# Full-sheet CNC router

**Who and why**
We run cutting cells inside our customers' joinery and sign shops. We build the machines ourselves, and our own fitters install and repair them on site. We need a three-axis gantry router that cuts a whole sheet in one setting.

**Volume**
- 40 machines a year

**Work**
- Sheet 1,220 x 2,440 mm, cut right round its outside with a 6 mm cutter
- Sheets slide on from one short end
- Held without clamps, half sheets included
- 150 mm clear above the bed surface for thick stock
- Stock up to 2,000 N, spread across the bed's width; the bed gives no more than 0.5 mm
- Spindle: 3 kW at 18,000 rpm
- Side load at the cutter: 200 N, with the tool giving no more than 0.5 mm
- Traverse at least 20 m/min along and across the sheet

**Site**
- Floor space 3.6 x 2.4 m, including everything that moves but not flexible hoses
- Bed surface 700 to 900 mm above the floor
- Floors up to 20 mm out of level
- Goes in through a doorway 1.2 m wide, in parts if need be
- No more than 800 kg, without pump and control cabinet
- Wood dust and chips all day

**Connects to**
- Site vacuum pump, 0.8 bar below atmosphere, hose bore 75 mm
- Site dust extraction, hose bore 76 mm
- Control cabinet standing apart, with plug-in cables

**Safety**
- Emergency stop within reach at both ends
- The tool must not sink when power fails
- Drives covered; the site fences the machine

**Service**
- Wear parts changed on site with hand tools

# The design

**1. What the sheet and the cutter ask for**

Cutting round the outside needs 1,226 x 2,446 mm of tool travel. The switches give 1,245 x 2,450 mm and the buffers stand beyond them. The cutter load is 200 N in any level direction. At the lowest tool position it acts 311 mm below the beam's centre, so it twists the beam with 62 N m.

**2. Move the gantry, not the sheet**

A moving table sweeps twice the sheet's length: 2 x 2.44 = 4.9 m, against 3.6 m allowed. So the bed stands still.

A gantry on tall uprights would let sheets come in from the side, but the uprights bend under every cut. Sheets arrive from the end, so I raise the side rails to 890 mm, 90 mm above the board, and lay the beam straight on low end carriages.

**3. A frame that passes the door and is trued afterwards**

Each side frame is a welded unit: a 120 x 80 x 5 rail on three 90 mm square legs. Three 50 x 90 x 5 cross tubes bolt between them. A side frame is about 840 mm high and goes through the door lengthwise. Six M16 feet can each raise their leg by about 40 mm.

Milling 3 m weldments flat needs a very long machine, and bolting the frame together would disturb the result. Instead, 4 mm of self-levelling epoxy is poured on both rails at once, on the levelled frame. The guides lie on that.

**4. A bed that stays flat and holds by vacuum**

- Four 30 mm square steel bearers cross the 1,350 mm bays. Alone, with 2,000 N in one bay, each gives 500 x 1350³ / (48 x 210,000 x 37,200) = 3.3 mm. A 30 x 80 x 2 tube welded under each raises the second moment to 887,000 mm⁴ and cuts this to 0.14 mm. The middle two carry 2,000 x 457 / 1,400 = 653 N each and give 0.18 mm.
- Four routed PVC panels, one per 610 mm zone, spread the vacuum through grooves 10 wide and 8 deep. Each zone has its own valve, so a half sheet uses two.
- A 12 mm MDF board lets the air through and takes the cutter marks. Resisting 200 N at a friction of 0.2 takes 1,000 N, or 1.5 kPa over one gasket area of 1.27 x 0.54 m. The rest of the 0.8 bar is there for leakage.

**5. A closed beam, because the tool twists it**

The beam is a 150 x 100 x 8 aluminium tube. At mid-span, 200 N bends it 0.04 mm, and the twist moves the tip another 0.03 mm. An open channel of the same size has about 1/200 of the torsional stiffness, and its tip would move about 5 mm.

Both 20 mm profile guides sit on the rear face, away from the cutter, in seats milled in one set-up. The saddle closes round the beam. The guides are 90 mm apart, so the cut loads one rail with 62,000 / 90 + 100 = 790 N over two blocks, which is light for this size.

**6. Rack and pinion for the long axes**

A 25 mm screw with 10 mm lead must turn at 2,000 rpm for 20 m/min. Over 2.5 m it whips at about 500 rpm. Racks have no such limit.

- An 86 mm stepper gives about 1.8 N m at speed. Straight onto a pinion of 15 mm radius that is 120 N, too little for the cut. A 20:60 belt makes it 360 N.
- Across: 360 N, less 200 N of cutting, leaves 160 N to accelerate about 36 kg.
- Along: one motor a side. With the tool at one end of the beam, that side's rack takes 200 x 1,512 / 1,763 = 172 N of its 360 N. A drive on one side only would leave the guide blocks, 300 mm apart, a couple of 200 x 1,512 / 300 = 1,010 N and skew the gantry.
- Each drive swings on a pivot on the rack's pitch line, and a spring holds the teeth in mesh. At the 900 N stall the teeth push apart with 900 x tan 20° = 328 N. The X spring gives 305 x 213 / 168 = 387 N at the pinion, and the difference carries the drive's weight.
- Slots stop the pinion after about 1.8 mm, while the teeth are 3 mm deep in mesh.
- The pinion shaft is 42CrMo4 with hardened teeth, in two 6203 bearings. At the rated force its neck sees 383 x 46.5 / 434 = 41 MPa from the rack; the belt's pull brings it to an estimated 56 MPa.
- The X racks' teeth face down, so chips do not settle on them.
- The belt guards are 54 mm in radius round the large pulley. Drive plates that ended 41 or 42 mm from its axis would leave gaps of 12 to 13 mm, enough for a finger, so the plates reach at least 53 mm. The Y plate also stands 12 mm above the saddle's deck; an 11 mm rim round the belt's opening fills that height and dips only under two motor nuts.

**7. A vertical axis that holds itself**

A 16 x 5 ball screw turns 1 N m into about 1,100 N. The slide and spindle weigh about 14 kg and would drive the screw back with 137 x 0.005 / 2π = 0.11 N m. A power-off brake of 0.5 N m holds them. Two cheeks join the face plate to pads on the guide blocks and shield the 15 mm guides. A cover on the back plate encloses the motor's coupling, and its brim closes the bore in the motor shelf. It passes 7 mm behind the raised slide and comes off with two screws.

**8. Spindle, dust and cables**

The bought air-cooled spindle gives 1.6 N m at 18,000 rpm, which is 3 kW. Tools are changed by hand in an ER20 collet. A 50 mm dust pipe with a brush slides and turns in two clamps, and an elbow takes it to the 76 mm hose. Closed cable carriers roll in troughs on both long axes and keep chips off the cables. The cabinet's cables plug into one box on a leg; its earth wire bolts on beside it.

**Making 40 a year**

No piece repays a mould or die, so shapes follow stock and plate.

- Frame, legs, bearers: S235 hollow section, sawn, welded and coated. Guide holes are drilled and tapped after welding.
- End carriages and beam: aluminium extrusion, sawn, milled, and drilled in jigs.
- Saddle, slide and drive plates: milled tooling plate, bearing seats bored in one set-up.
- Covers, lugs, flanges: laser cut.
- Belt guards, belt rim and coupling cover: sintered PA12, since they are thin-walled tubs and rims.
- Bought: guides, racks, ball screw, motors, spindle, belts, bearings, valves, cable carriers.

**Assembly and service**

1. Bolt the frame together, level it, pour the rail beds.
2. Fit bearers, panels, pipework and board.
3. Fit the X guides, then lower the bridge onto its sole plates and square it about their dowels.
4. Shim the X racks parallel to the guides.
5. Build each drive on the bench and hang the two X drives, each on three studs. A drive comes off again as a unit.
6. Fit the saddle round the beam and hang its drive; close it in front with the Z unit, then add the spindle, dust pipe and cables.
7. Test the stops, square the gantry, skim the board.

Rubber couplings free any vacuum panel from the cemented pipework.

**Check against the brief**

| Target | Verdict |
|---|---|
| Cut round a full sheet, 6 mm cutter | Met as drawn: 1,245 x 2,450 mm. Only 1 mm spare at the front, so the sheet must be placed with care. An inductive switch can trip earlier than that, so the trip points must be measured before release; the X flags' screw holes can then be redrawn up to 7 mm further out |
| Sheets slide on from one short end | Met: 1,470 mm between the rails' end plates for a 1,220 mm sheet |
| 150 mm clear | Met: 192 mm under the Z back plate, with slide and brush raised |
| Bed gives 0.5 mm at most | Not shown yet: 0.18 mm in the middle bearers, about 0.18 mm in the cross tubes and about 0.1 mm in the panels make 0.46 mm, too close for an estimate. The panels' share, with the creep of PVC, has to be worked out and the bed test-loaded |
| Tool gives 0.5 mm at most | To be tested; the beam's share is 0.07 mm |
| Spindle 3 kW at 18,000 rpm | Met |
| 20 m/min | Met: 23 m/min |
| Holding without clamps | To be tested; leakage through the board decides |
| 3.6 x 2.4 m | Met: about 3.3 x 2.1 m with the gantry at its ends |
| Bed height | Met: 800 mm |
| Floor 20 mm out | Met by the feet |
| 1.2 m doorway | Met in parts; the board goes through on edge |
| 800 kg | Estimated 625 to 720 kg; to be weighed |
| Pump, extraction, cabinet | Met: 75 mm tail, 76 mm elbow, plug-in box |
| Dust and chips | To be tested |
| Stops at both ends | Met: one button at each |
| Tool holds without power | Met: brake 0.5 N m against 0.11 N m |
| Drives covered | Partly missed: belts, the X pinions and the Z motor's coupling are guarded, with no opening over 7 mm at the drive plates, but the Y pinion runs bare in the 35 mm gap between the beam and the saddle's deck, and up to 128 mm of the ball screw is bare above the lowered slide and up to 63 mm below the raised one, so the fence must keep hands out. A hood round the Y pinion and screw covers that fold away at both stops have still to be worked out; the model lacks them |
| Hand-tool service | Met if a drive is swapped whole; its pinion bearings need a press, so the buyer must still be asked whether the fitters can carry spare drives |

Open points and limits:

- The brush runs beside the cutter, not round it. Set crosswise it only sweeps the board, and it hits the right rail's front end plate if the tool goes further than about 455 mm right of centre, or the rail itself from about 470 mm. No switch reports this setting; one that then limits the cross travel has to be added.
- The motors have no encoders, so lost steps go unnoticed until the next homing. Motors with encoders, and drivers that stop on an error, have to be chosen before release.
- At the ends of the cross travel only 4.7 mm is left between slide and end carriage, so the buffers there are short and stiff: 15 mm, 90 Shore A. How far they give when 36 kg arrives at 383 mm/s, with 2.6 J, is still to be calculated; if it is more than 4.7 mm, they must be stiffer.
- Skimming is limited to about 2 mm before it reaches the board's screws.

design.py (build123d, millimetres) builds the pieces and their assembly, and ends with product, the parts list, where each made piece names the folder of its shop programs. Its other words: bodies: what moves as one, the first standing still; joins: how the copies of a body hold; joints: a tree, each at 0 in the pose drawn; stops: copies that meet at the end of a range; couples: gears, screws, belts and cables; springs: their two ends; cables: drawn only; order: each copy with the way it comes from, and how far; show: about six seconds of the product at work; carries: the load of its use; yearly: how many are made in a year; spec: the ratings, loads, sizes and flows of such a product; drives: what moves each axis; tools: tool points with their payload. Part 1 of 5:

FILE: design.py
"""Full-sheet CNC router with a low moving gantry. The machine's X runs along y, its Y along x."""
import math

from build123d import *


UP, DOWN, RIGHT, LEFT, BACK, FRONT = (0, 0, 1), (0, 0, -1), (1, 0, 0), (-1, 0, 0), (0, 1, 0), (0, -1, 0)
BOTH = (-1, 1)
STANDING = (Align.CENTER, Align.CENTER, Align.MIN)
HANGING = (Align.CENTER, Align.CENTER, Align.MAX)

# Fasteners, by thread size
PITCH = {3: 0.5, 4: 0.7, 5: 0.8, 6: 1, 8: 1.25, 10: 1.5, 16: 2}
TAP_DRILL = {3: 2.5, 4: 3.3, 5: 4.2, 6: 5, 8: 6.8, 10: 8.5, 16: 14}
CLEAR = {3: 3.4, 4: 4.5, 5: 5.5, 6: 6.6, 8: 9, 10: 11}
SINK = {4: 7.5, 5: 9.5, 6: 11, 8: 14.5}
CAP_HEAD = {3: (5.5, 2.5), 4: (7, 3), 5: (8.5, 4), 6: (10, 5), 8: (13, 6), 10: (16, 8)}  # ISO 4762: head, key
BUTTON_HEAD = {4: (7.6, 2.2, 2.5), 5: (9.5, 2.75, 3), 6: (10.5, 3.3, 4), 8: (14, 4.4, 5)}  # ISO 7380: head, height, key
SUNK_HEAD = {5: 11.2, 6: 13.44}  # ISO 10642
TAPPING_D, TAPPING_PILOT, TAPPING_CLEAR = 3.5, 2.7, 3.9
LOOSE_M6 = 7.5  # takes up the scatter of the welded frame and the growth of PVC
NUT = {3: (5.5, 2.4), 8: (13, 6.8), 16: (24, 14.8)}  # ISO 4032: flats, height
WASHER_T = 1.6  # ISO 7089, M6 and M8
DOWEL_D, DOWEL_L, DOWEL_HOLE, DOWEL_SLIP = 6, 20, 5.97, 6.02  # ISO 2338: pressed into one piece, sliding in the other
DOWEL_SLOT = 8  # the second dowel of a pair slides in a slot, which takes up the error in their pitch

# Side frames
SIDE_X, SIDE_L, SIDE_TOP = 810, 3000, 890
SIDE_W, SIDE_H, SIDE_WALL, TUBE_R = 120, 80, 5, 10
SIDE_Z = SIDE_TOP - SIDE_H / 2
LUG_W, LUG_T = 136, 10  # closes the tube behind each end plate
CAP_W, CAP_H, CAP_T, CAP_R, CAP_DROP, CAP_SCREW_X = 150, 170, 10, 18, 50, 58
PAD_W, PAD_T, PAD_L, RESIN_T = 40, 6, 2960, 4
X_GUIDE_Z = SIDE_TOP + PAD_T + RESIN_T
LEG_W, LEG_WALL, LEG_R, LEG_Z = 90, 6, 12, 72
LEG_L = SIDE_TOP - SIDE_H - LEG_Z
LEG_PITCH = 1350
LEG_YS = [SIDE_L / 2 + k * LEG_PITCH for k in (-1, 0, 1)]
FOOT_PLATE_W, FOOT_PLATE_T, FOOT_H = 100, 12, 35
BRACE_W, BRACE_WALL, BRACE_R, BRACE_Z = 50, 3, 6, 125
BRACE_L = LEG_PITCH - LEG_W
VENT = 5.5  # lets hot air out of closed tubes
CROSS_W, CROSS_H, CROSS_WALL, CROSS_Z = 50, 90, 5, 673
FLANGE_W, FLANGE_H, FLANGE_T = 80, 160, 10
LEG_PLATE_W, LEG_PLATE_T = 64, 12  # tapped, inside the leg
FLANGE_HOLES = [(a * 20, b * 64) for a in BOTH for b in BOTH]
CROSS_L = 2 * (SIDE_X - FLANGE_T) - LEG_W

# Bed
BED_W, BED_Y, BED_L, BED_T = 1400, 75, 2850, 40
BEARER_W, BEARER_WALL, BEARER_R = 30, 3, 4
BEARER_XS = [k * (BED_W - BEARER_W) / 6 for k in (-3, -1, 1, 3)]
RIB_H, RIB_WALL, RIB_L = 80, 2, 1260
BED_Z = CROSS_Z + CROSS_H / 2 + BEARER_W
BED_TOP = BED_Z + BED_T
ZONES, ZONE_L, PANEL_GAP, PANEL_SCREW_EDGE, PANEL_SINK_D, PANEL_SINK = 4, 610, 1, 22, 14, 8.5
RIVET_NUT_D, RIVET_NUT_L = 9, 15
APRON_L = BED_L - ZONES * ZONE_L
ZONE_YS = [BED_Y + (k + 0.5) * ZONE_L for k in range(ZONES)]
APRON_Y = BED_Y + BED_L - APRON_L / 2
BED_SCREW_YS = [y + s * (length / 2 - PANEL_SCREW_EDGE) for y, length in [*[(y, ZONE_L) for y in ZONE_YS], (APRON_Y, APRON_L)] for s in BOTH]
MARGIN_W, MARGIN_T, BOARD_L, BOARD_T = 90, 3, 2520, 12  # a sheet lies 45 behind the front edge
BOARD_W = 1300  # the widest that the saw takes, 10 short of the edge of the bed
BOARD_X, BOARD_Y = MARGIN_W + (BOARD_W - BED_W) / 2, BED_Y + BOARD_L / 2
BOARD_SCREWS = [(BOARD_X + k * 500, s * (ZONE_L / 2 - PANEL_SCREW_EDGE)) for k in (-1, 0, 1) for s in BOTH]  # of each zone, outside its gasket
BOARD_SINK_D = 18  # sets the heads 2 below the face
PORT_X, PORT_Y = 638, -160
GROOVE_W, GROOVE_DEEP, GRID_PITCH = 10, 8, 100
GRID_XS = [PORT_X - k * GRID_PITCH for k in range(13)]
GRID_YS = [(k - 2.5) * GRID_PITCH for k in range(6)]
GASKET_W, GASKET_L, GASKET_R, GASKET_CORD, GASKET_DEEP = 1270, 540, 20, 6, 4.2

# Vacuum plumbing: metric PVC pressure pipe, EN 1452
RISER_D, RISER_WALL, MAIN_D, MAIN_WALL, MAIN_Z = 50, 2.5, 75, 3, 385
SOCKET, MAIN_SOCKET, TEE_L, TEE_D, TEE_H, END_TEE_H = 30, 40, 160, 86, 70, 122
VALVE_Z, VALVE_L, VALVE_D, BALL_D, VALVE_BORE = 567, 114, 70, 56, 38
PORT_D, PORT_COLLAR, PORT_H, PORT_BORE = 62, 8, 50, RISER_D + 0.1
CUFF_L, CUFF_WALL, CUFF_GRIP, CUFF_GAP, CUFF_CLIP_Z, CLIP_W = 60, 4, 0.4, 10, 20, 12  # a rubber coupling frees each panel from the pipework
RISER_L = BED_Z - PORT_H - CUFF_GAP - VALVE_Z - VALVE_L / 2 + SOCKET
NIPPLE_L, END_NIPPLE_L = (VALVE_Z - VALVE_L / 2 - MAIN_Z - h + 2 * SOCKET for h in (TEE_H, END_TEE_H))
MAIN_L = ZONE_L - TEE_L + 2 * MAIN_SOCKET
TAIL_SOCKET_L, HOSE_TAIL_L = 50, 60  # takes the hose of the pump
HOSE_TAIL_Y = LEG_YS[2] - TAIL_SOCKET_L / 2
OUTLET_L = HOSE_TAIL_Y - ZONE_YS[-1] - PORT_Y - TEE_L / 2 + 2 * MAIN_SOCKET
STRAP_W, STRAP_T, STRAP_SCREW, STRAP_END, PIPE_ARM_T = 25, 2, 58, 70, 10
STRAP_YS = [y + shift for y, shift in zip(LEG_YS, (13, -10, 0))]  # beside the branches of the tees

# Profile rails, ISO 12090, by size
GUIDE = {20: dict(high=17.5, waist=14.6, hole=6, sink=8.5, m=5, top=30, gap=4.6, wide=44, long=77.5, steel=50.5, along=36, across=32, deep=6),
         15: dict(high=15, waist=11, hole=4.5, sink=5.3, m=4, top=28, gap=4.3, wide=34, long=61.4, steel=39.4, along=26, across=26, deep=5)}
GUIDE_PITCH, X_GUIDE_L, Y_GUIDE_L, Z_GUIDE_L = 60, 2920, 1470, 344
BUFFER_D, BUFFER_H, BUFFER_STUD = 15, 20, 8
Y_BUFFER_D, Y_BUFFER_H, Y_BUFFER_STUD = 20, 15, 10  # short and stout: it stops the saddle before that meets an end carriage
SENSOR_L, SENSOR_GAP = 50, 2  # M8 x 1 inductive switch with a range of 4
FLAG_L, FLAG_W, FLAG_T, FLAG_SCREW = 50, 20, 5, 15  # a flag stays under its switch from the trip to the buffer

# End carriages and beam
TRUCK_W, TRUCK_H, TRUCK_L, TRUCK_WALL, TRUCK_Y = 150, 100, 468, 12, 370
TRUCK_Z = X_GUIDE_Z + GUIDE[20]["top"]
SOLE_W, SOLE_L, SOLE_T = TRUCK_W - 1, TRUCK_L - 1, 20  # the walls of the channel stand on it
SOLE_SCREWS = [(a * (TRUCK_W - TRUCK_WALL) / 2, b * y) for a in BOTH for b in BOTH for y in (80, 210)]
SOLE_DOWEL_X, OIL_HOLE_Z = (TRUCK_W - TRUCK_WALL) / 2, 26
X_BLOCK_Y, X_SENSOR_X, X_SENSOR_Y = 150, 40, 185  # the switch sits just behind a cover
LEAD_HOLE, LEAD_HOLE_D = (10, 152), 9  # way out for the switch lead
COVER_T, COVER_SCREW_Z, X_BUFFER = 6, 53, (48, 27)
X_RANGE = [TRUCK_L / 2 + COVER_T + BUFFER_H - TRUCK_Y, SIDE_L - TRUCK_Y - TRUCK_L / 2 - COVER_T - BUFFER_H]
X_TRAVEL = 2450  # between the trips, each 15 before its buffer; the gantry stops in 8
X_FLAG_YS = [X_SENSOR_Y + s * (X_TRAVEL + FLAG_L) / 2 for s in BOTH]
BEAM_L, BEAM_D, BEAM_H, BEAM_WALL, BEAM_Y = 1740, 100, 150, 8, 425
BEAM_Z = TRUCK_Z + TRUCK_H + BEAM_H / 2
BEAM_BACK = BEAM_Y + BEAM_D / 2
BEAM_END_T = 6
RAIL_SEAT, RAIL_SEAT_W = 1, 22  # each rail lies against the lower shoulder of its milled seat
BEAM_END_HOLES = [(a * (BEAM_D - BEAM_WALL) / 2, b * 55) for a in BOTH for b in BOTH]
BEAM_BOLTS = [(a * 35, b * 20) for a in BOTH for b in BOTH]
BEAM_DOWELS = [(a * 45, 0) for a in BOTH]
NUT_PLATE = (104, 72, 12)

# Racks, pinions and belt stages: module 1.5 at 20 degrees, HTD 5M belts, NEMA 34 motors
MODULE, PINION_TEETH, PINION_W, BACKLASH = 1.5, 20, 18, 0.12
PINION_R, RACK_PITCH = MODULE * PINION_TEETH / 2, math.pi * MODULE
RACK_W, RACK_BACK, RACK_HOLE = 15, 18.5, 10.5  # back and holes are measured from the pitch line
X_RACK_TEETH, X_RACK_Z, X_PINION_Y = 576, 857.5, 460
X_RACK_HOLES = [200 * (k - 6.5) for k in range(14)]
RACK_SHIM_D, RACK_SHIM_T = 15, 4  # peeled until the rack is parallel to the profile rail
Y_RACK_TEETH, Y_RACK_X, Y_RACK_Y = 298, -83, 435
Y_RACK_HOLES = [345 * k for k in range(-2, 3)]
POST_W, POST_H, POST_SHIFT = 20, 15, 4  # off its screw, so that the tips of the pinion pass it by 3
MOTOR_W, MOTOR_L, MOTOR_FLANGE, MOTOR_PILOT, MOTOR_SHAFT, MOTOR_SHAFT_L = 86, 80, 9, 73, 14, 37
MOTOR_SOCKET_D, MOTOR_SOCKET_L, MOTOR_SOCKET_Z, MOTOR_PLUG_L = 16, 8, 70, 24  # GX16
MOTOR_REGISTER = MOTOR_PILOT + 0.1
MOTOR_HOLES = [(a * 34.8, b * 34.8) for a in BOTH for b in BOTH]
BELT_PITCH, BELT_W, SMALL_TEETH, LARGE_TEETH, BELT_CENTRES, BELT_TAKE_UP = 5, 15, 20, 60, 94.6, 4
PULLEY_L, PULLEY_HUB_L, PULLEY_RIM, PULLEY_GAP, PULLEY_BORE = 28, 8, 1.5, 2, 22
KEYS = {MOTOR_SHAFT: (5, 3, 2.3), PULLEY_BORE: (6, 3.5, 2.8)}  # DIN 6885, by shaft: width, depth in the shaft, depth in the hub
KEY_L, KEY_Z, MOTOR_KEY_Z = 20, -12, -25
PINION_Z = -2 * PULLEY_GAP - PULLEY_L - PINION_W
COLLAR_D, SEAT_D, JOURNAL_D, CLIP_GROOVE_D, CLIP_GROOVE_W = 26, 21.98, 17.01, 16.2, 1.1  # DIN 471 groove
RELIEF_R, RELIEF_DEEP = 1, 0.3  # round undercut at the shoulder, where the rated force bends the shaft with 56 MPa
BEARING_D, BEARING_W, BEARING_GAP = 40, 12, 30  # 6203
HOUSING_LIP, HOUSING_LIP_D, HOUSING_L, HOUSING_D, HOUSING_SEAT = 3, 35, 63, 50, 48
HOUSING_FLANGE_D, HOUSING_FLANGE_T, SPIGOT_PLAY, RING_GROOVE_D, RING_GROOVE_W = 76, 8, 0.04, 42.5, 1.85  # DIN 472 groove
HOUSING_HOLES = [(a * 22, b * 22) for a in BOTH for b in BOTH]
CLIP_Z = HOUSING_LIP + 2 * BEARING_W + BEARING_GAP
SHAFT_END, SPACER_D, LEAD_IN = CLIP_Z + 4, BEARING_D - 0.1, 0.5
SWING_T, SWING_R = 15, 8
BUSH_BORE, BUSH_D, BUSH_L, BUSH_FLANGE_D, BUSH_PRESS, THRUST_T = 16.02, 22, 16, 28, 0.04, 3  # the flange is as thick as a thrust washer
STUD_D, STUD_BORE, STUD_FOOT_D, STUD_SLOT, STUD_WASHER_T, STUD_THREAD = 15.96, 10.5, 30, 16.6, 2.5, 25  # steel sleeves, screwed tight, carry each drive
SHIM_T, END_PLAY = 0.5, 0.1  # the shim ring is chosen to leave this play
STUD_L = 2 * THRUST_T + SWING_T + SHIM_T + END_PLAY
SWING_LIFT = 1.5  # the pinion follows its rack so far each way; the slots end before the teeth, 3 deep in mesh, can jump
SPRING_WIRE, SPRING_D, SPRING_COILS, SPRING_FREE, SPRING_L, SPRING_REACH, ROD_HOLE, ROD_THREAD = 3, 18, 8, 54, 44, 37, 11.5, 24  # 305 N as fitted
SPRING_SEAT_T, SPRING_SPIGOT_D, SPRING_SPIGOT_L, SPRING_SEAT_BORE = 4, 11.5, 3, 8.4
# A drive is laid out from its pinion: x toward the pivot, y away from the rack, z toward the motor
PIVOT = (168, -PINION_R)  # on the pitch line, so that the swing does not shift the axis; with the two guides it holds the plate flat
X_DRIVE = dict(lean=-25, guides=[(10, -107.5), (265, -107.5)], rod=(-45, -52.5), foot=4, guard=[(63, 23), (10, -62)], clip=(86, -106),
               outline=[(290, -187), (290, -62), (185, 12), (30, 57), (-30, 57), (-60, 20), (-60, -52.5), (-20, -52.5), (-20, -135), (200, -135), (250, -187)])
Y_DRIVE = dict(lean=0, guides=[(0, 81.5), (83, -64)], rod=(-77, 58.5), foot=9, guard=[(60, 43.5), (20, -56.5)],
               outline=[(-53, -54), (35, -54), (65, -82), (105, -82), (188, -35), (188, 10), (145, 47), (50, 47), (22, 104), (-92, 104), (-92, 58.5), (-53, 58.5)])
MOUNT_T, MOUNT_W, MOUNT_H, MOUNT_DROP = 32, 60, 76, 18  # black block between an end carriage and its drive
MOUNT_ROWS = (12, 46)
MOUNT_HOLES = [(a * 21, z) for a in BOTH for z in MOUNT_ROWS]
MOUNT_END_SCREWS = [(MOUNT_W / 2, 4, MOUNT_T / 2 + s * 6) for s in BOTH]
MOUNT_Z = X_RACK_Z - PINION_R - X_DRIVE["guides"][0][1]
PIVOT_MOUNT_W, PIVOT_MOUNT_DROP, REBATE, REBATE_TOP = 80, 20, 7, 30  # reaches down past the rack
PIVOT_MOUNT_HOLES = [(a * 30, MOUNT_Z - X_RACK_Z + z) for a in BOTH for z in MOUNT_ROWS]
X_PINION_YS = {s: TRUCK_Y - s * (X_PINION_Y - TRUCK_Y) for s in BOTH}  # the right drive is the left one turned round
MOUNT_YS = {s: [X_PINION_YS[s] + s * x for x, _ in X_DRIVE["guides"]] for s in BOTH}
PIVOT_YS = {s: X_PINION_YS[s] + s * PIVOT[0] for s in BOTH}
BELT_ROOM, GUARD_WALL, GUARD_FLOOR, GUARD_GAP, GUARD_BOSS, PINION_ROOM = (54, 24), 2.5, 1.5, 1, 9, 22  # radii round the pulleys and the pinion
EAR_T, EAR_SCREW, EAR_W = 8, 18, 34
RIM_WALL, RIM_EAR_D, RIM_EAR_T, RIM_DIP_W, RIM_DIP = 2, 12, 2, 20, 6  # the rim dips under two nuts of the motor, which slide with it
ABUTMENT_W, ABUTMENT_T, ABUTMENT_H, ABUTMENT_SCREW = 42, 12, 35, 14

# Saddle: x is measured from the tool
POSE_X, Y_STROKE, Y_TRAVEL = 24, 1260, 1245  # between the buffers, and between the trips
Y_RANGE = [-Y_STROKE / 2 - POSE_X, Y_STROKE / 2 - POSE_X]
Y_GUIDE_Z, Y_BLOCK_X, Y_FLAG_X = 45, 60, (Y_TRAVEL + FLAG_L) / 2
SADDLE_T, SADDLE_W, SADDLE_LOW, SADDLE_HIGH = 15, 200, 1020, 1215
SADDLE_Y = BEAM_BACK - RAIL_SEAT + GUIDE[20]["top"]
SADDLE_FRONT_XS, SADDLE_REAR_XS, FRONT_DOWEL_XS, REAR_DOWEL_XS = (-61, -20, 20, 61), (-45, 0, 45), (-35, 35), (-22, 22)
SADDLE_NOTCH = 27
SADDLE_TOP_OUTLINE = [(-92, 0), (110, 0), (110, 237), (0, 237), (-45, 194), (-110, 194), (-184, 135), (-184, SADDLE_NOTCH), (-92, SADDLE_NOTCH)]
STOP_W, STOP_D, STOP_H, STOP_SCREW = 20, 50, 44, 12
STOP_X = Y_STROKE / 2 + SADDLE_W / 2 + Y_BUFFER_H + STOP_W / 2

# Z unit
Z_RANGE = [-100, 100]
BACK_W, BACK_T, BACK_H, BACK_Y, BACK_Z = 140, 20, 460, 343, 992
SADDLE_SPAN = SADDLE_Y + SADDLE_T / 2 - BACK_Y - BACK_T
SCREW_OFF = 32
SCREW_Y = BACK_Y - SCREW_OFF
SHELF_T, SHELF_FRONT, SHELF_SCREW_XS, SHELF_DOWEL_XS, SHELF_SENSOR = 15, 47, (-60, 60), (-48, 48), (-59, -37)
Z_SENSOR_GAP = 1  # left when the slide is on its upper stop
HOLDER_W, HOLDER_D, HOLDER_SCREW, NOTCH_R = 22, 20, 7.5, 4.5  # black block of the switch, in a notch of the shelf
SHELF_Z = BACK_Z + BACK_H
Z_GUIDE_X, Z_GUIDE_Z, Z_BLOCK_Z = 48, 1165, 31.5
THRUST_W, THRUST_H, THRUST_Z, THRUST_EAR, THRUST_BOSS, THRUST_BOLT = 110, 36, 1364, 16, 48, 42
Z_BEARING_D, Z_BEARING_W, Z_LIP_D, Z_LIP_T, SPANNER_ROOM = 32, 10, 27, 3, 36  # 7201; a socket spanner reaches the lock nut
GREASE_HOLE_Z = 26
RETAINER_W, RETAINER_T, RETAINER_BORE, NIP = 46, 4, 21, 0.3  # the bearings stand proud by the nip, so that the retainer clamps them
RETAINER_HOLES = [(a * 16, b * 16) for a in BOTH for b in BOTH]
BALL_SCREW_L, NUT_D, NUT_FLANGE_T = 300, 28, 10  # 16 x 5, DIN 69051 nut
NUT_HOLES = [(19 * math.cos(math.radians(a)), 19 * math.sin(math.radians(a))) for a in (0, 45, 135, 180, 225, 315)]
NUT_BLOCK_W, NUT_BLOCK_H, NUT_BLOCK_BACK = 56, 45, 29
NUT_BLOCK_HOLES = [(a * 20, z) for a in BOTH for z in (8, 24)]
TAIL_W, TAIL_H, TAIL_FRONT, TAIL_SCREW, TAIL_BEARING_D, TAIL_SEAT, TAIL_BUFFER_Y = 58, 20, 20, 21, 26, 8.5, 23
TAIL_TOP = THRUST_Z - BALL_SCREW_L
NUT_BLOCK_Z = TAIL_TOP + BUFFER_H - Z_RANGE[0]
SLEEVE_BORE, SLEEVE_L = 17.5, THRUST_Z - RETAINER_T - Z_RANGE[1] - NUT_BLOCK_Z - NUT_BLOCK_H - NUT_FLANGE_T  # upper stop
COUPLING_D, COUPLING_L, COUPLING_Z = 32, 48, 1402
HOOD_W, HOOD_FRONT, HOOD_ROOM, HOOD_EAR_T, HOOD_SCREW = 84, 39, 21.5, 3, (33, 18)  # cover of the coupling, between thrust block and shelf
HOOD_Z, HOOD_H = THRUST_Z + THRUST_H + GUARD_GAP, SHELF_Z - THRUST_Z - THRUST_H - 2 * GUARD_GAP
SLIDE_W, SLIDE_T, SLIDE_H, SLIDE_Y, SLIDE_Z = 194, 12, 305, 268, 1027
CHEEK_T, CHEEK_D = 20, 80
CHEEK_SCREW_ZS = [12 + 53 * k for k in range(6)]
CHEEK_OIL_HOLES = [(58, z) for z in (148, 293)]
SPARE_HOLE_D, SPARE_HOLES = 4.5, [(-56, z) for z in (111, 134)]
RISER_PAD_T = BACK_Y - GUIDE[15]["top"] - SLIDE_Y - SLIDE_T
RISER_PAD_H, RISER_PAD_IN, RISER_PAD_OUT, RISER_PAD_ZS = 130, 18, SLIDE_W / 2 - CHEEK_T - Z_GUIDE_X, (-55, 0, 55)
ADAPTER_W, ADAPTER_H, ADAPTER_T = 128, 100, 12
ADAPTER_BOLTS = [(a * 51, z) for a in BOTH for z in (13, 87)]
SPINDLE_BOLTS = [(a * 27, z) for a in BOTH for z in (15, 50, 85)]
SPINDLE_W, SPINDLE_FRONT, SPINDLE_BACK, SPINDLE_L, SPINDLE_Z = 73, 39, 45, 200, 998
SPINDLE_Y = SLIDE_Y - ADAPTER_T - SPINDLE_BACK
NOSE_D, NOSE_L, COWL_H, COLLET_NUT_D, COLLET_NUT_L, COLLET_Z = 66, 38, 36, 35, 23, -79  # ER20, DIN 6499
PLUG_Y, PLUG_Z, PLUG_TOP = -58, 178, 284
CUTTER_D, CUTTER_L, TIP_Z = 6, 50, 894  # the tip can go 6 below the face of the spoilboard

# Dust pipe
PIPE_X, PIPE_Y, PIPE_Z, PIPE_L = 74, -10, 876, 755
BRUSH_Z, BRISTLE_H, BRUSH_LEFT, BRUSH_RIGHT, BRUSH_D, BRUSH_H, BRUSH_SOCKET_D = 840, 24, -56, 204, 44, 56, 56
CLAMP_ZS, CLAMP_T, CLAMP_D, CLAMP_BORE, CLAMP_EAR, CLAMP_EAR_W, CLAMP_SLIT, CLAMP_SCREW = (1068, 1309), 10, 66, 50.3, 60, 25, 4, 48
ARM_X, ARM_W, ARM_KNEE, ARM_SCREW = 110, 32, 350, 9
ARM_L = BACK_Y + BACK_T - PIPE_Y
OUTRIGGER_FROM, OUTRIGGER_TO, OUTRIGGER_H, OUTRIGGER_T, OUTRIGGER_XS = -10, 204, 50, 8, (4, 61)
OUTRIGGER_SPARES = [(130, -6), (155, 6)]
PIPE_RANGE = [BED_TOP + BOARD_T - BRUSH_Z, CLAMP_ZS[0] - CLAMP_T / 2 - BRUSH_Z - BRUSH_H]
HOSE_D, HOSE_BORE, HOSE_TURN, ELBOW_R, HOSE_CUFF = 88, 76, 150, 42, 26
HOSE_RUNS = [(70, -45), (45, 0), (165, 135), (60, 0)]  # length and turn of each stretch

# Cable ways and boxes
TRAY_T, TRAY_R = 1.5, 2
X_TRAY_L, X_TRAY_BACK, X_TRAY_LIP, X_TRAY_Y, X_TRAY_SCREW = 1900, 60, 25, 105, (20, 45)
Y_TRAY_L, Y_TRAY_W, Y_TRAY_LIP, Y_TRAY_Y, Y_TRAY_SCREW = 1750, 70, 28, 570, (22, -25.5)
HANGER_T, HANGER_R, HANGER_Y, HANGER_Z, HANGER_FOOT = 4, 6, 575, 736, 78
CARRIER_D, LINK_W, LINK_H, LINK_R, LINK_L, LINK_TAB, LINK_SEAM, LINK_PLAY = 38, 42, 42, 6, 30, 26, 0.8, 1
LINK_HOLES = [(LINK_L + 14, a * 11) for a in BOTH]
CARRIER_X, X_ANCHOR_Y, Y_ANCHOR_X, Y_LINK_X = -970, 1825, -100, 110
Y_CARRIER_Y = Y_TRAY_Y + (Y_TRAY_W - LINK_W) / 2 - TRAY_T - LINK_PLAY
X_REACH, Y_REACH = 1510, 655  # from the fixed end of each carrier to its bend
X_BEND_R, Y_BEND_R = 250, (SADDLE_HIGH + SADDLE_T - TRUCK_Z - TRUCK_H - TRAY_T) / 2
LOWER_LINKS, UPPER_LINKS = 10, 3  # beside the bend, that stay straight over the whole stroke
X_TRAY_W, X_TRAY_Z = (LINK_W - LEG_W) / 2 - SIDE_X - CARRIER_X + LINK_PLAY + TRAY_T, HANGER_Z + HANGER_T - 2 * X_BEND_R - TRAY_T
FENCE_L, FENCE_T, FENCE_H, FENCE_SCREWS = 1500, 8, 20, [400 * (k - 1.5) for k in range(4)]  # with the lip of its tray it makes the trough of a carrier
FENCE_OFF = (LINK_W + FENCE_T) / 2 + LINK_PLAY
P_CLIP_W, P_CLIP_T, P_CLIP_WALL, P_CLIP_REACH = 12, 1.6, 2.3, 8.5  # the screw stands so far from the cable
SPINDLE_CLIP_Y, SPINDLE_CLIP_ZS = 14, (1375, 1420)
CABLE_STAND_OFF = 8  # the right X motor's cable passes over the washer of a stud
SWITCH_BOX_W, SWITCH_BOX_L, SWITCH_BOX_D, SWITCH_LID_T, SWITCH_WALL = 50, 94, 36, 4, 2.5
SWITCH_BOX_HOLES = [(a * 10, -32) for a in BOTH]
SWITCH_LID_HOLES = [(a * 20.5, b * 42.5) for a in BOTH for b in BOTH]
ENTRY_XS, ENTRY_Z = (-10.5, 0, 10.5), 26
SADDLE_BOX_X, BEAM_BOX_X = -127, -835
PCB_W, PCB_L, PCB_T, PCB_Z, PCB_HOLE, PCB_PLUG_Y = 38, 48, 1.6, 8, 3.2, 9
PCB_HOLES = [(a * 14.5, b * 19.5) for a in BOTH for b in BOTH]
BASE_BOX_W, BASE_BOX_H, BASE_BOX_D, BASE_BOX_Z, BASE_LID_T = 200, 150, 86, 388, 4
BASE_BOX_HOLES = [(a * 20, b * 50) for a in BOTH for b in BOTH]
BASE_LID_HOLES = [(a * 92, b * 67) for a in BOTH for b in BOTH]
LOOM_ENTRY, STOP_ENTRY_XS = (0, -BASE_BOX_H / 2, 43), (10, -10)
EARTH_STUD, TIE_BASE, TIE_BASE_T = (0, 20), 20, 3
BEAM_EARTH_X, SADDLE_EARTH = -785, (20, 222)
SPINDLE_CABLE, MOTOR_CABLE, SIGNAL_CABLE, EARTH_WIRE, THIN_LEAD, LANE_R = 11, 8, 5.2, 4, 3, 9.7
LANES = {0: MOTOR_CABLE, 1: SIGNAL_CABLE, 1.5: EARTH_WIRE, 2: SIGNAL_CABLE, 3: MOTOR_CABLE, 4: MOTOR_CABLE, 5: MOTOR_CABLE}  # sixths of a turn round the spindle cable
SOCKET_HOLE = 20.2  # GX20 and M23
POWER_FLANGE_W, POWER_FLANGE_T, POWER_HOLES = 28, 3, [(a * 11.3, b * 11.3) for a in BOTH for b in BOTH]  # M23 power receptacle
TOOTHED_WASHERS = {5: (5.3, 10, 0.6), 8: (8.4, 15, 0.8)}  # DIN 6798: bore, outside, thickness
SOCKET_SPOTS = [(-BASE_BOX_W / 2, 30 * (k - 1.5), z) for k in range(4) for z in (27, 59)]
STOP_BUTTON_Z, STOP_BUTTON_HOLES = 680, [(-20, -27), (20, 27)]
BRACKET_OUT, BRACKET_W, BRACKET_T, BRACKET_Y, BRACKET_Z, BRACKET_ARM = 170, 76, 8, 125, 380, 60  # holds the front stop button out beside the loading end


# ---- Features. Each works in the BuildPart that is open; way points out of the face.

def facing(point, way):
    return Location(Plane(origin=point, z_dir=way))


def slab(x0, x1, y0, y1, z0, z1, mode=Mode.ADD):
    with Locations(((x0 + x1) / 2, (y0 + y1) / 2, (z0 + z1) / 2)):
        Box(x1 - x0, y1 - y0, z1 - z0, mode=mode)


def boss(d, high, way, points):
    with Locations(*[facing(p, way) for p in points]):
        Cylinder(d / 2, high, align=STANDING)


def drilled(d, deep, way, points):
    with Locations(*[facing(p, way) for p in points]):
        Cylinder(d / 2, deep, align=HANGING, mode=Mode.SUBTRACT)


def tapped(m, deep, way, points, blind=False):
    drilled(m, deep, way, points)
    if blind:
        drilled(TAP_DRILL[m], deep + 2 * PITCH[m], way, points)


def sunk(m, deep, way, points):
    drilled(CLEAR[m], deep, way, points)
    drilled(SINK[m], m + 0.5, way, points)


def countersunk(m, d, deep, way, points):
    drilled(CLEAR[m], deep, way, points)
    with Locations(*[facing(p, way) for p in points]):
        Cone(CLEAR[m] / 2, d / 2, (d - CLEAR[m]) / 2, align=HANGING, mode=Mode.SUBTRACT)


def bored(d, deep, way, points):
    """A seat with its lead-in."""
    drilled(d, deep, way, points)
    with Locations(*[facing(p, way) for p in points]):
        Cone(d / 2, d / 2 + LEAD_IN, LEAD_IN, align=HANGING, mode=Mode.SUBTRACT)


def doweled(way, points):
    """Blind and reamed, with the drill's point."""
    deep, drill = DOWEL_L / 2 + 2, DOWEL_D - 0.2
    drilled(DOWEL_HOLE, deep, way, points)
    with Locations(*[facing(p, way) * Pos(0, 0, -deep) for p in points]):
        Cone(0, drill / 2, 0.3 * drill, align=HANGING, mode=Mode.SUBTRACT)


def dowel_seats(deep, way, points):
    """A reamed hole, and a slot that points at it."""
    hole, slot = map(Vector, points)
    drilled(DOWEL_SLIP, deep, way, [hole])
    extrude(dowel_slot(Plane(slot, slot - hole, way)), -deep, mode=Mode.SUBTRACT)


def dowel_slot(plane):
    with BuildSketch(plane) as slot:
        SlotOverall(DOWEL_SLOT, DOWEL_SLIP)
    return slot.sketch


def at_z(z, spots):
    return [(x, y, z) for x, y in spots]


def tube_section(plane, wide, high, wall, radius):
    with BuildSketch(plane) as section:
        RectangleRounded(wide, high, radius)
        RectangleRounded(wide - 2 * wall, high - 2 * wall, radius - wall, mode=Mode.SUBTRACT)
    return section.sketch


def half_section(points):
    """A closed outline of (radius, z), to be revolved."""
    with BuildSketch(Plane.XZ) as section:
        with BuildLine():
            Polyline(*points, close=True)
        make_face()
    return section.sketch


def rounded_outline(points, radius):
    with BuildSketch() as outline:
        with BuildLine():
            Polyline(*points, close=True)
        make_face()
        fillet(outline.vertices(), radius)
    return outline.sketch


def rounded_plate(wide, high, radius):
    with BuildSketch() as outline:
        RectangleRounded(wide, high, radius)
    return outline.sketch


def belt_outline(pinion, motor, large, small):
    """Round a circle about each pulley."""
    line = motor - pinion
    slant = math.degrees(math.acos((large - small) / line.length))
    ahead = line.normalized()
    a, b = ([centre + ahead.rotate(Axis.Z, s * slant) * r for s in BOTH] for centre, r in ((pinion, large), (motor, small)))
    with BuildSketch() as outline:
        with BuildLine():
            ThreePointArc(a[0], pinion - ahead * large, a[1])
            Line(a[1], b[1])
            ThreePointArc(b[1], motor + ahead * small, b[0])
            Line(b[0], a[0])
        make_face()
    return outline.sketch


def guide_holes(length):
    count = (length - 20) // GUIDE_PITCH + 1
    return [GUIDE_PITCH * (k - (count - 1) / 2) for k in range(count)]


def block_holes(size):
    """Along and across the rail."""
    return [(a * GUIDE[size]["along"] / 2, b * GUIDE[size]["across"] / 2) for a in BOTH for b in BOTH]


# ---- Frame

def make_side_rail():
    with BuildPart() as rail:
        extrude(tube_section(Plane.XZ, SIDE_W, SIDE_H, SIDE_WALL, TUBE_R), SIDE_L / 2 - LUG_T, both=True)
        tapped(5, SIDE_WALL, RIGHT, [(SIDE_W / 2, y, X_RACK_Z + RACK_HOLE - SIDE_Z) for y in X_RACK_HOLES])
        tapped(5, SIDE_WALL, UP, [(0, y, SIDE_H / 2) for y in guide_holes(X_GUIDE_L)])
        tapped(5, SIDE_WALL, UP, [(X_SENSOR_X, y + s * FLAG_SCREW, SIDE_H / 2) for y in X_FLAG_YS for s in BOTH])
    return rail.part


def make_rail_pad():
    with BuildPart() as pad:  # tapped together with the tube after welding, along a straightedge
        Box(PAD_W, PAD_L, PAD_T)
        tapped(5, PAD_T, UP, [(0, y, PAD_T / 2) for y in guide_holes(X_GUIDE_L)])
    return pad.part


def make_limit_flag():
    with BuildPart() as flag:
        Box(FLAG_L, FLAG_W, FLAG_T, align=STANDING)
        countersunk(5, SUNK_HEAD[5], FLAG_T, UP, [(s * FLAG_SCREW, 0, FLAG_T) for s in BOTH])
    return flag.part


def make_rail_lug():
    with BuildPart() as lug:
        extrude(rounded_plate(LUG_W, SIDE_H, TUBE_R), LUG_T)
        tapped(6, LUG_T, UP, [(s * CAP_SCREW_X, 0, LUG_T) for s in BOTH])
    return lug.part


def make_rail_end_plate():
    with BuildPart() as plate:
        with BuildSketch() as outline:
            with Locations((0, CAP_H / 2 - CAP_DROP)):
                Rectangle(CAP_W, CAP_H)
            fillet(outline.vertices().group_by(Axis.Y)[-1], CAP_R)
            fillet(outline.vertices().group_by(Axis.Y)[0], 4)
        extrude(amount=CAP_T)
        drilled(CLEAR[6], CAP_T, UP, [(s * CAP_SCREW_X, 0, CAP_T) for s in BOTH])
    return plate.part


def make_leg():
    with BuildPart() as leg:
        extrude(tube_section(Plane.XY, LEG_W, LEG_W, LEG_WALL, LEG_R), LEG_L)
        drilled(CLEAR[10], LEG_WALL, LEFT, [(-LEG_W / 2, y, CROSS_Z - LEG_Z + z) for y, z in FLANGE_HOLES])
    return leg.part


def make_tray_leg():
    with BuildPart() as leg:
        add(make_leg())
        tapped(6, LEG_WALL, RIGHT, [(LEG_W / 2, s * X_TRAY_SCREW[0], X_TRAY_Z + X_TRAY_SCREW[1] - LEG_Z) for s in BOTH])
        tapped(5, LEG_WALL, RIGHT, [(LEG_W / 2, y, BASE_BOX_Z - LEG_Z + z) for y, z in [*BASE_BOX_HOLES, EARTH_STUD]])
        tapped(8, LEG_WALL, FRONT, [(0, -LEG_W / 2, BASE_BOX_Z - LEG_Z)])  # main earth terminal
    return leg.part


def make_button_leg():
    with BuildPart() as leg:
        add(make_leg())
        tapped(4, LEG_WALL, FRONT, [(x, -LEG_W / 2, STOP_BUTTON_Z - LEG_Z + z) for x, z in STOP_BUTTON_HOLES])
    return leg.part


def make_stop_bracket():
    half, low = BRACKET_W / 2, BRACKET_Z - STOP_BUTTON_Z
    with BuildPart() as bracket:
        with BuildSketch() as outline:
            Polygon((-BRACKET_OUT, low), (half, low), (half, half), (-half, half), (-half, low + BRACKET_ARM), (-BRACKET_OUT, low + BRACKET_ARM), align=None)
            fillet(outline.vertices().filter_by_position(Axis.X, -half, half), 10)
        extrude(amount=BRACKET_T / 2, both=True)
        tapped(4, BRACKET_T, UP, at_z(BRACKET_T / 2, STOP_BUTTON_HOLES))
    return bracket.part


def make_pipe_arm():
    with BuildPart() as arm:
        slab(-STRAP_END, SIDE_X - LEG_W / 2 - PORT_X, -STRAP_W / 2, STRAP_W / 2, 0, PIPE_ARM_T)
        tapped(6, PIPE_ARM_T, DOWN, [(s * STRAP_SCREW, 0, 0) for s in BOTH])
    return arm.part


def make_leg_nut_plate():
    with BuildPart() as plate:
        extrude(rounded_plate(LEG_PLATE_W, FLANGE_H, 4), LEG_PLATE_T)
        tapped(10, LEG_PLATE_T, UP, at_z(LEG_PLATE_T, FLANGE_HOLES))
    return plate.part


def make_foot_plate():
    with BuildPart() as plate:
        extrude(rounded_plate(FOOT_PLATE_W, FOOT_PLATE_W, LEG_R), FOOT_PLATE_T)
        tapped(16, FOOT_PLATE_T, UP, [(0, 0, FOOT_PLATE_T)])
    return plate.part


def make_brace():
    with BuildPart() as brace:
        extrude(tube_section(Plane.XZ, BRACE_W, BRACE_W, BRACE_WALL, BRACE_R), BRACE_L / 2, both=True)
        drilled(VENT, BRACE_WALL, DOWN, [(0, 0, -BRACE_W / 2)])
    return brace.part


def make_cross_tube():
    with BuildPart() as tube:
        extrude(tube_section(Plane.YZ, CROSS_W, CROSS_H, CROSS_WALL, TUBE_R), CROSS_L / 2, both=True)
        tapped(5, CROSS_WALL, UP, [(x, 0, CROSS_H / 2) for x in BEARER_XS])
    return tube.part


def make_cross_flange():
    with BuildPart() as flange:
        extrude(rounded_plate(FLANGE_W, FLANGE_H, 4), FLANGE_T)
        drilled(CLEAR[10], FLANGE_T, UP, at_z(FLANGE_T, FLANGE_HOLES))
    return flange.part


# ---- Bed and plumbing

def make_bearer():
    middle = BED_Y + BED_L / 2
    with BuildPart() as bearer:
        extrude(tube_section(Plane.XZ, BEARER_W, BEARER_W, BEARER_WALL, BEARER_R), BED_L / 2, both=True)
        drilled(SINK[6], BEARER_WALL, UP, [(0, y - middle, BEARER_W / 2) for y in LEG_YS])
        drilled(CLEAR[6], BEARER_WALL, DOWN, [(0, y - middle, -BEARER_W / 2) for y in LEG_YS])  # loose round its M5 screw
        drilled(RIVET_NUT_D, BEARER_WALL, UP, [(0, y - middle, BEARER_W / 2) for y in BED_SCREW_YS])
    return bearer.part


def make_rib():
    with BuildPart() as rib:
        extrude(tube_section(Plane.XZ, BEARER_W, RIB_H, RIB_WALL, BEARER_R), RIB_L / 2, both=True)
    return rib.part


def panel_holes(length):
    points = [(x, s * (length / 2 - PANEL_SCREW_EDGE), 0) for x in BEARER_XS for s in BOTH]
    drilled(LOOSE_M6, BED_T, UP, points)
    drilled(PANEL_SINK_D, PANEL_SINK, UP, points)


def gasket_outline():
    with BuildSketch() as loop:
        with Locations((BOARD_X, 0)):
            RectangleRounded(GASKET_W + GASKET_CORD, GASKET_L + GASKET_CORD, GASKET_R + GASKET_CORD / 2)
            RectangleRounded(GASKET_W - GASKET_CORD, GASKET_L - GASKET_CORD, GASKET_R - GASKET_CORD / 2, mode=Mode.SUBTRACT)
    return loop.sketch


def make_plenum_panel():
    with BuildPart() as panel:
        Box(BED_W, ZONE_L - PANEL_GAP, BED_T, align=HANGING)
        with BuildSketch():  # the grid that spreads the vacuum
            with Locations(*[(x, 0) for x in GRID_XS]):
                SlotCenterToCenter(GRID_YS[-1] - GRID_YS[0], GROOVE_W, rotation=90)
            with Locations(*[((GRID_XS[0] + GRID_XS[-1]) / 2, y) for y in GRID_YS]):
                Rectangle(GRID_XS[0] - GRID_XS[-1], GROOVE_W)
        extrude(amount=-GROOVE_DEEP, mode=Mode.SUBTRACT)
        extrude(gasket_outline(), -GASKET_DEEP, mode=Mode.SUBTRACT)
        drilled(PORT_BORE, BED_T, UP, [(PORT_X, PORT_Y, 0)])
        panel_holes(ZONE_L)
        tapped(6, 18, UP, at_z(0, BOARD_SCREWS), blind=True)
    return panel.part


def make_apron():
    with BuildPart() as apron:
        Box(BED_W, APRON_L - PANEL_GAP, BED_T, align=HANGING)
        panel_holes(APRON_L)
    return apron.part


def make_spoilboard():
    with BuildPart() as board:
        Box(BOARD_W, BOARD_L, BOARD_T)
        countersunk(6, BOARD_SINK_D, BOARD_T, UP, [(x - BOARD_X, zone + y - BOARD_Y, BOARD_T / 2) for zone in ZONE_YS for x, y in BOARD_SCREWS])
    return board.part


def make_margin_strip():
    with BuildPart() as strip:
        Box(MARGIN_W, BOARD_L, MARGIN_T)
    return strip.part


def pipe(d, wall, length):
    with BuildPart() as tube:
        with BuildSketch():
            Circle(d / 2)
            Circle(d / 2 - wall, mode=Mode.SUBTRACT)
        extrude(amount=length)
    return tube.part


def make_riser():
    return pipe(RISER_D, RISER_WALL, RISER_L)


def make_nipple():
    return pipe(RISER_D, RISER_WALL, NIPPLE_L)


def make_short_nipple():
    return pipe(RISER_D, RISER_WALL, END_NIPPLE_L)


def make_manifold_pipe():
    return pipe(MAIN_D, MAIN_WALL, MAIN_L)


def make_outlet_pipe():
    return pipe(MAIN_D, MAIN_WALL, OUTLET_L)


def make_dust_pipe():
    return pipe(RISER_D, RISER_WALL, PIPE_L)


# ---- Gantry

def make_sole_plate():
    with BuildPart() as sole:
        extrude(rounded_plate(SOLE_W, SOLE_L, 3), SOLE_T)
        sunk(5, SOLE_T, UP, [(x, s * X_BLOCK_Y + y, SOLE_T) for s in BOTH for y, x in block_holes(20)])
        tapped(8, SOLE_T, UP, [(X_SENSOR_X, X_SENSOR_Y, SOLE_T)])  # M8 x 1 for the home switch
        drilled(CLEAR[6], SOLE_T, UP, at_z(SOLE_T, SOLE_SCREWS))
        drilled(DOWEL_SLIP, SOLE_T, UP, [(SOLE_DOWEL_X, 0, SOLE_T)])
    return sole.part


def end_carriage(side, mount_ys):
    beam, out, face = BEAM_Y - TRUCK_Y, (side, 0, 0), side * TRUCK_W / 2
    with BuildPart() as channel:
        with Locations((0, 0, SOLE_T)):
            Box(TRUCK_W, TRUCK_L, TRUCK_H - SOLE_T, align=STANDING)
        Box(TRUCK_W - 2 * TRUCK_WALL, TRUCK_L, TRUCK_H - TRUCK_WALL, align=STANDING, mode=Mode.SUBTRACT)
        tapped(6, 18, DOWN, at_z(SOLE_T, SOLE_SCREWS), blind=True)
        doweled(DOWN, [(side * SOLE_DOWEL_X, 0, SOLE_T)])
        drilled(CLEAR[10], TRUCK_WALL, UP, [(x, beam + y, TRUCK_H) for x, y in BEAM_BOLTS])
        dowel_seats(TRUCK_WALL, UP, [(x, beam + y, TRUCK_H) for x, y in BEAM_DOWELS])
        drilled(LEAD_HOLE_D, TRUCK_WALL, UP, [(-side * LEAD_HOLE[0], LEAD_HOLE[1], TRUCK_H)])
        tapped(5, TRUCK_WALL, UP, [(s * Y_TRAY_SCREW[0], Y_TRAY_Y + Y_TRAY_SCREW[1] - TRUCK_Y, TRUCK_H) for s in BOTH])
        tapped(6, TRUCK_WALL, out, [(face, at - TRUCK_Y + y, MOUNT_Z - TRUCK_Z + z) for at in mount_ys for y, z in MOUNT_HOLES])
        tapped(6, TRUCK_WALL, out, [(face, PIVOT_YS[side] - TRUCK_Y + y, X_RACK_Z - TRUCK_Z + z) for y, z in PIVOT_MOUNT_HOLES])
        tapped(4, TRUCK_WALL, (-side, 0, 0), [(-face, 0, OIL_HOLE_Z)])  # oil hole for the rail
        for s in BOTH:
            tapped(4, 10, (0, s, 0), [(a * (TRUCK_W - TRUCK_WALL) / 2, s * TRUCK_L / 2, COVER_SCREW_Z) for a in BOTH], blind=True)
    return channel.part


def make_left_carriage():
    return end_carriage(-1, [*MOUNT_YS[-1], HANGER_Y])


def make_right_carriage():
    return end_carriage(1, MOUNT_YS[1])


def make_carriage_cover():
    with BuildPart() as cover:
        extrude(rounded_plate(TRUCK_W, TRUCK_H, 2), COVER_T / 2, both=True)
        drilled(CLEAR[4], COVER_T, UP, [(s * (TRUCK_W - TRUCK_WALL) / 2, COVER_SCREW_Z - TRUCK_H / 2, COVER_T / 2) for s in BOTH])
        tapped(4, COVER_T, UP, [(X_BUFFER[0], X_BUFFER[1] - TRUCK_H / 2, COVER_T / 2)])
    return cover.part


def rail_seats():
    with BuildSketch(Plane.XZ.offset(-BEAM_D / 2)) as seats:
        with Locations(*[(0, s * Y_GUIDE_Z + (RAIL_SEAT_W - 20) / 2) for s in BOTH]):
            RectangleRounded(Y_GUIDE_L + RAIL_SEAT_W, RAIL_SEAT_W, 9)
    return seats.sketch


def make_beam():
    with BuildPart() as beam:
        Box(BEAM_L, BEAM_D, BEAM_H)
        Box(BEAM_L, BEAM_D - 2 * BEAM_WALL, BEAM_H - 2 * BEAM_WALL, mode=Mode.SUBTRACT)
        extrude(rail_seats(), RAIL_SEAT, mode=Mode.SUBTRACT)
        tapped(5, BEAM_WALL, BACK, [(x, BEAM_D / 2, s * Y_GUIDE_Z) for s in BOTH for x in guide_holes(Y_GUIDE_L)])
        tapped(5, BEAM_WALL, UP, [(Y_RACK_X + x, Y_RACK_Y - RACK_HOLE - BEAM_Y, BEAM_H / 2) for x in Y_RACK_HOLES])
        tapped(4, BEAM_WALL, BACK, [(BEAM_BOX_X + x, BEAM_D / 2, z) for x, z in SWITCH_BOX_HOLES])
        tapped(5, BEAM_WALL, BACK, [(BEAM_EARTH_X, BEAM_D / 2, 0)])
        for s in BOTH:
            tapped(6, BEAM_WALL, BACK, [(s * STOP_X, BEAM_D / 2, a * STOP_SCREW) for a in BOTH])
            tapped(5, BEAM_WALL, BACK, [(s * Y_FLAG_X + a * FLAG_SCREW, BEAM_D / 2, 0) for a in BOTH])
            drilled(CLEAR[10], BEAM_WALL, DOWN, [(s * SIDE_X + x, y, -BEAM_H / 2) for x, y in BEAM_BOLTS])
            drilled(DOWEL_HOLE, BEAM_WALL, DOWN, [(s * SIDE_X + x, y, -BEAM_H / 2) for x, y in BEAM_DOWELS])
            tapped(4, 12, (s, 0, 0), [(s * BEAM_L / 2, y, z) for y, z in BEAM_END_HOLES], blind=True)
    return beam.part


def make_beam_end_plate():
    with BuildPart() as plate:
        extrude(rounded_plate(BEAM_D + 6, BEAM_H, 2), BEAM_END_T)
        drilled(CLEAR[4], BEAM_END_T, UP, at_z(BEAM_END_T, BEAM_END_HOLES))
    return plate.part


def make_nut_plate():
    wide, deep, thick = NUT_PLATE
    with BuildPart() as plate:
        extrude(rounded_plate(wide, deep, 5), thick)
        tapped(10, thick, UP, at_z(thick, BEAM_BOLTS))
    return plate.part


def make_rack_post():
    with BuildPart() as post:
        with Locations((0, -POST_SHIFT)):
            Box(POST_W, POST_W, POST_H)
        drilled(CLEAR[5], POST_H, UP, [(0, 0, POST_H / 2)])
    return post.part


def make_stop_block():
    with BuildPart() as block:
        Box(STOP_W, STOP_D, STOP_H)
        drilled(CLEAR[6], STOP_D, BACK, [(0, STOP_D / 2, s * STOP_SCREW) for s in BOTH])
    return block.part


# ---- Belt and pinion drives

def make_drive_mount():
    with BuildPart() as mount:
        with BuildSketch():
            with Locations((0, MOUNT_H / 2 - MOUNT_DROP)):
                RectangleRounded(MOUNT_W, MOUNT_H, 4)
        extrude(amount=MOUNT_T)
        tapped(10, STUD_THREAD, UP, [(0, 0, MOUNT_T)], blind=True)
        sunk(6, MOUNT_T, UP, at_z(MOUNT_T, MOUNT_HOLES))
        tapped(6, 15, FRONT, [(s * EAR_SCREW, -MOUNT_DROP, MOUNT_T / 2) for s in BOTH], blind=True)
        tapped(4, 12, RIGHT, MOUNT_END_SCREWS, blind=True)
    return mount.part

def make_pivot_mount():
    high = PIVOT_MOUNT_DROP + MOUNT_Z - X_RACK_Z + MOUNT_H - MOUNT_DROP
    with BuildPart() as mount:
        with BuildSketch():
            with Locations((0, high / 2 - PIVOT_MOUNT_DROP)):
                RectangleRounded(PIVOT_MOUNT_W, high, 4)
        extrude(amount=MOUNT_T)
        slab(-PIVOT_MOUNT_W / 2, PIVOT_MOUNT_W / 2, -PIVOT_MOUNT_DROP, REBATE_TOP, 0, REBATE, Mode.SUBTRACT)
        tapped(10, MOUNT_T - REBATE, UP, [(0, 0, MOUNT_T)])
        sunk(6, MOUNT_T, UP, at_z(MOUNT_T, PIVOT_MOUNT_HOLES))
    return mount.part


def make_spring_ear():
    out, along, half = MOUNT_T / 2 + X_DRIVE["foot"] + THRUST_T + SWING_T / 2, X_DRIVE["guides"][0][0] - X_DRIVE["rod"][0], MOUNT_T / 2 - 1
    corners = [(-half, -MOUNT_W / 2), (half, -MOUNT_W / 2), (half, along - EAR_W / 2), (out + EAR_W / 2, along - EAR_W / 2), (out + EAR_W / 2, along + EAR_W / 2), (-half, along + EAR_W / 2)]
    with BuildPart() as ear:
        extrude(rounded_outline(corners, 4), EAR_T / 2, both=True)
        drilled(CLEAR[6], EAR_T, UP, [(0, s * EAR_SCREW, EAR_T / 2) for s in BOTH])
        drilled(ROD_HOLE, EAR_T, UP, [(out, along, EAR_T / 2)])
    return ear.part


def make_spring_abutment():
    with BuildPart() as block:
        Box(ABUTMENT_W, ABUTMENT_T, ABUTMENT_H, align=STANDING)
        drilled(ROD_HOLE, ABUTMENT_T, FRONT, [(0, -ABUTMENT_T / 2, Y_DRIVE["foot"] + THRUST_T + SWING_T / 2)])
        drilled(CLEAR[5], ABUTMENT_H, UP, [(s * ABUTMENT_SCREW, 0, ABUTMENT_H) for s in BOTH])
    return block.part


def motor_spot(drive):
    return Vector(BELT_CENTRES, 0).rotate(Axis.Z, drive["lean"])


def swing_plate(drive):
    motor = motor_spot(drive)
    with BuildPart() as plate:
        with BuildSketch():
            add(rounded_outline(drive["outline"], SWING_R))
            with Locations(motor):  # the motor slides to tighten the belt
                SlotCenterToCenter(BELT_TAKE_UP, MOTOR_PILOT + 0.2, rotation=drive["lean"], mode=Mode.SUBTRACT)
                with Locations(*MOTOR_HOLES):
                    SlotCenterToCenter(BELT_TAKE_UP, CLEAR[6], rotation=drive["lean"], mode=Mode.SUBTRACT)
            for guide in map(Vector, drive["guides"]):
                lift = (guide - Vector(PIVOT)).rotate(Axis.Z, 90) * SWING_LIFT / PIVOT[0]
                SlotCenterPoint(guide, guide + lift, STUD_SLOT, mode=Mode.SUBTRACT)
        extrude(amount=SWING_T / 2, both=True)
        bored(HOUSING_SEAT, SWING_T, UP, [(0, 0, SWING_T / 2)])
        bored(BUSH_D, SWING_T, UP, [(*PIVOT, SWING_T / 2)])
        tapped(5, SWING_T, UP, at_z(SWING_T / 2, HOUSING_HOLES))
        tapped(8, ROD_THREAD, FRONT, [(*drive["rod"], 0)], blind=True)
    return plate.part


def make_x_swing_plate():
    with BuildPart() as plate:
        add(swing_plate(X_DRIVE))
        drilled(TAPPING_CLEAR, SWING_T, UP, at_z(SWING_T / 2, X_DRIVE["guard"]))
        tapped(5, SWING_T, UP, [(*X_DRIVE["clip"], SWING_T / 2)])
    return plate.part


def make_y_swing_plate():
    return swing_plate(Y_DRIVE)


def belt_guard(motor, bosses, deep):
    """A tub under z = 0, so deep inside, through whose floor the pinion passes."""
    with BuildPart() as guard:
        extrude(belt_outline(Vector(), motor, *[r + GUARD_WALL for r in BELT_ROOM]), deep + GUARD_FLOOR, DOWN)
        boss(GUARD_BOSS, deep + GUARD_FLOOR, DOWN, at_z(0, bosses))
        extrude(belt_outline(Vector(), motor, *BELT_ROOM), deep, DOWN, mode=Mode.SUBTRACT)
        drilled(2 * PINION_ROOM, deep + GUARD_FLOOR, UP, [(0, 0, 0)])
        drilled(TAPPING_PILOT, deep + GUARD_FLOOR, UP, at_z(0, bosses))
    return guard.part


def make_x_belt_guard():
    motor, deep = motor_spot(X_DRIVE), PULLEY_GAP + PULLEY_L + GUARD_GAP
    with BuildPart() as guard:
        add(belt_guard(Vector(-motor.X, motor.Y), [(-x, y) for x, y in X_DRIVE["guard"]], deep))
        with BuildSketch(Plane.XY.offset(-deep)):  # hood round the pinion, up to the rack
            Circle(PINION_ROOM + GUARD_WALL)
            Circle(PINION_ROOM, mode=Mode.SUBTRACT)
            with Locations((0, MODULE + SWING_LIFT + GUARD_GAP - PINION_R)):
                Rectangle(3 * PINION_ROOM, PINION_ROOM, align=(Align.CENTER, Align.MAX), mode=Mode.SUBTRACT)
        extrude(amount=PINION_Z + PULLEY_GAP + deep)
    return guard.part


def make_y_belt_guard():
    deep = PULLEY_GAP + PULLEY_L + GUARD_GAP - THRUST_T - Y_DRIVE["foot"] - SADDLE_T
    with BuildPart() as guard:
        add(belt_guard(motor_spot(Y_DRIVE), Y_DRIVE["guard"], deep))
        slab(-SADDLE_W, SADDLE_W, -PINION_R - RACK_BACK - 2, MODULE + 2 - PINION_R, -2 * deep, -deep, Mode.SUBTRACT)  # the rack passes here
        slab(-SADDLE_W, SADDLE_W, SADDLE_Y - Y_RACK_Y - PINION_R - GUARD_GAP, SADDLE_W, -2 * deep, 0, Mode.SUBTRACT)  # the saddle's rear plate closes this side
    return guard.part


def make_y_belt_rim():
    """Stands on the saddle's deck round the belt's opening, up to the swing plate."""
    motor, high = motor_spot(Y_DRIVE), Y_DRIVE["foot"] + THRUST_T - GUARD_GAP
    nut = motor.X + MOTOR_HOLES[0][0]
    with BuildPart() as rim:
        extrude(belt_outline(Vector(), motor, *[r + RIM_WALL for r in BELT_ROOM]), high, UP)
        boss(RIM_EAR_D, RIM_EAR_T, UP, at_z(0, Y_DRIVE["guard"]))
        extrude(belt_outline(Vector(), motor, *BELT_ROOM), high, UP, mode=Mode.SUBTRACT)
        slab(nut - RIM_DIP_W / 2, nut + RIM_DIP_W / 2, -BELT_ROOM[0], BELT_ROOM[0], high - RIM_DIP, high, Mode.SUBTRACT)
        drilled(TAPPING_CLEAR, RIM_EAR_T, UP, at_z(RIM_EAR_T, Y_DRIVE["guard"]))
    return rim.part


def make_bearing_housing():
    with BuildPart() as housing:
        boss(HOUSING_SEAT - SPIGOT_PLAY, SWING_T, UP, [(0, 0, 0)])
        boss(HOUSING_D, HOUSING_L - SWING_T, UP, [(0, 0, SWING_T)])
        boss(HOUSING_FLANGE_D, HOUSING_FLANGE_T, UP, [(0, 0, SWING_T)])
        drilled(BEARING_D, HOUSING_L - HOUSING_LIP, UP, [(0, 0, HOUSING_L)])
        rims = housing.edges().filter_by(GeomType.CIRCLE).group_by(Axis.Z)
        chamfer(rims[0] + rims[-1], LEAD_IN)
        drilled(HOUSING_LIP_D, HOUSING_LIP, DOWN, [(0, 0, 0)])
        drilled(RING_GROOVE_D, RING_GROOVE_W, DOWN, [(0, 0, CLIP_Z)])
        drilled(CLEAR[5], HOUSING_FLANGE_T, DOWN, at_z(SWING_T, HOUSING_HOLES))
    return housing.part


def make_bearing_spacer():
    return pipe(SPACER_D, (SPACER_D - HOUSING_LIP_D) / 2, BEARING_GAP)
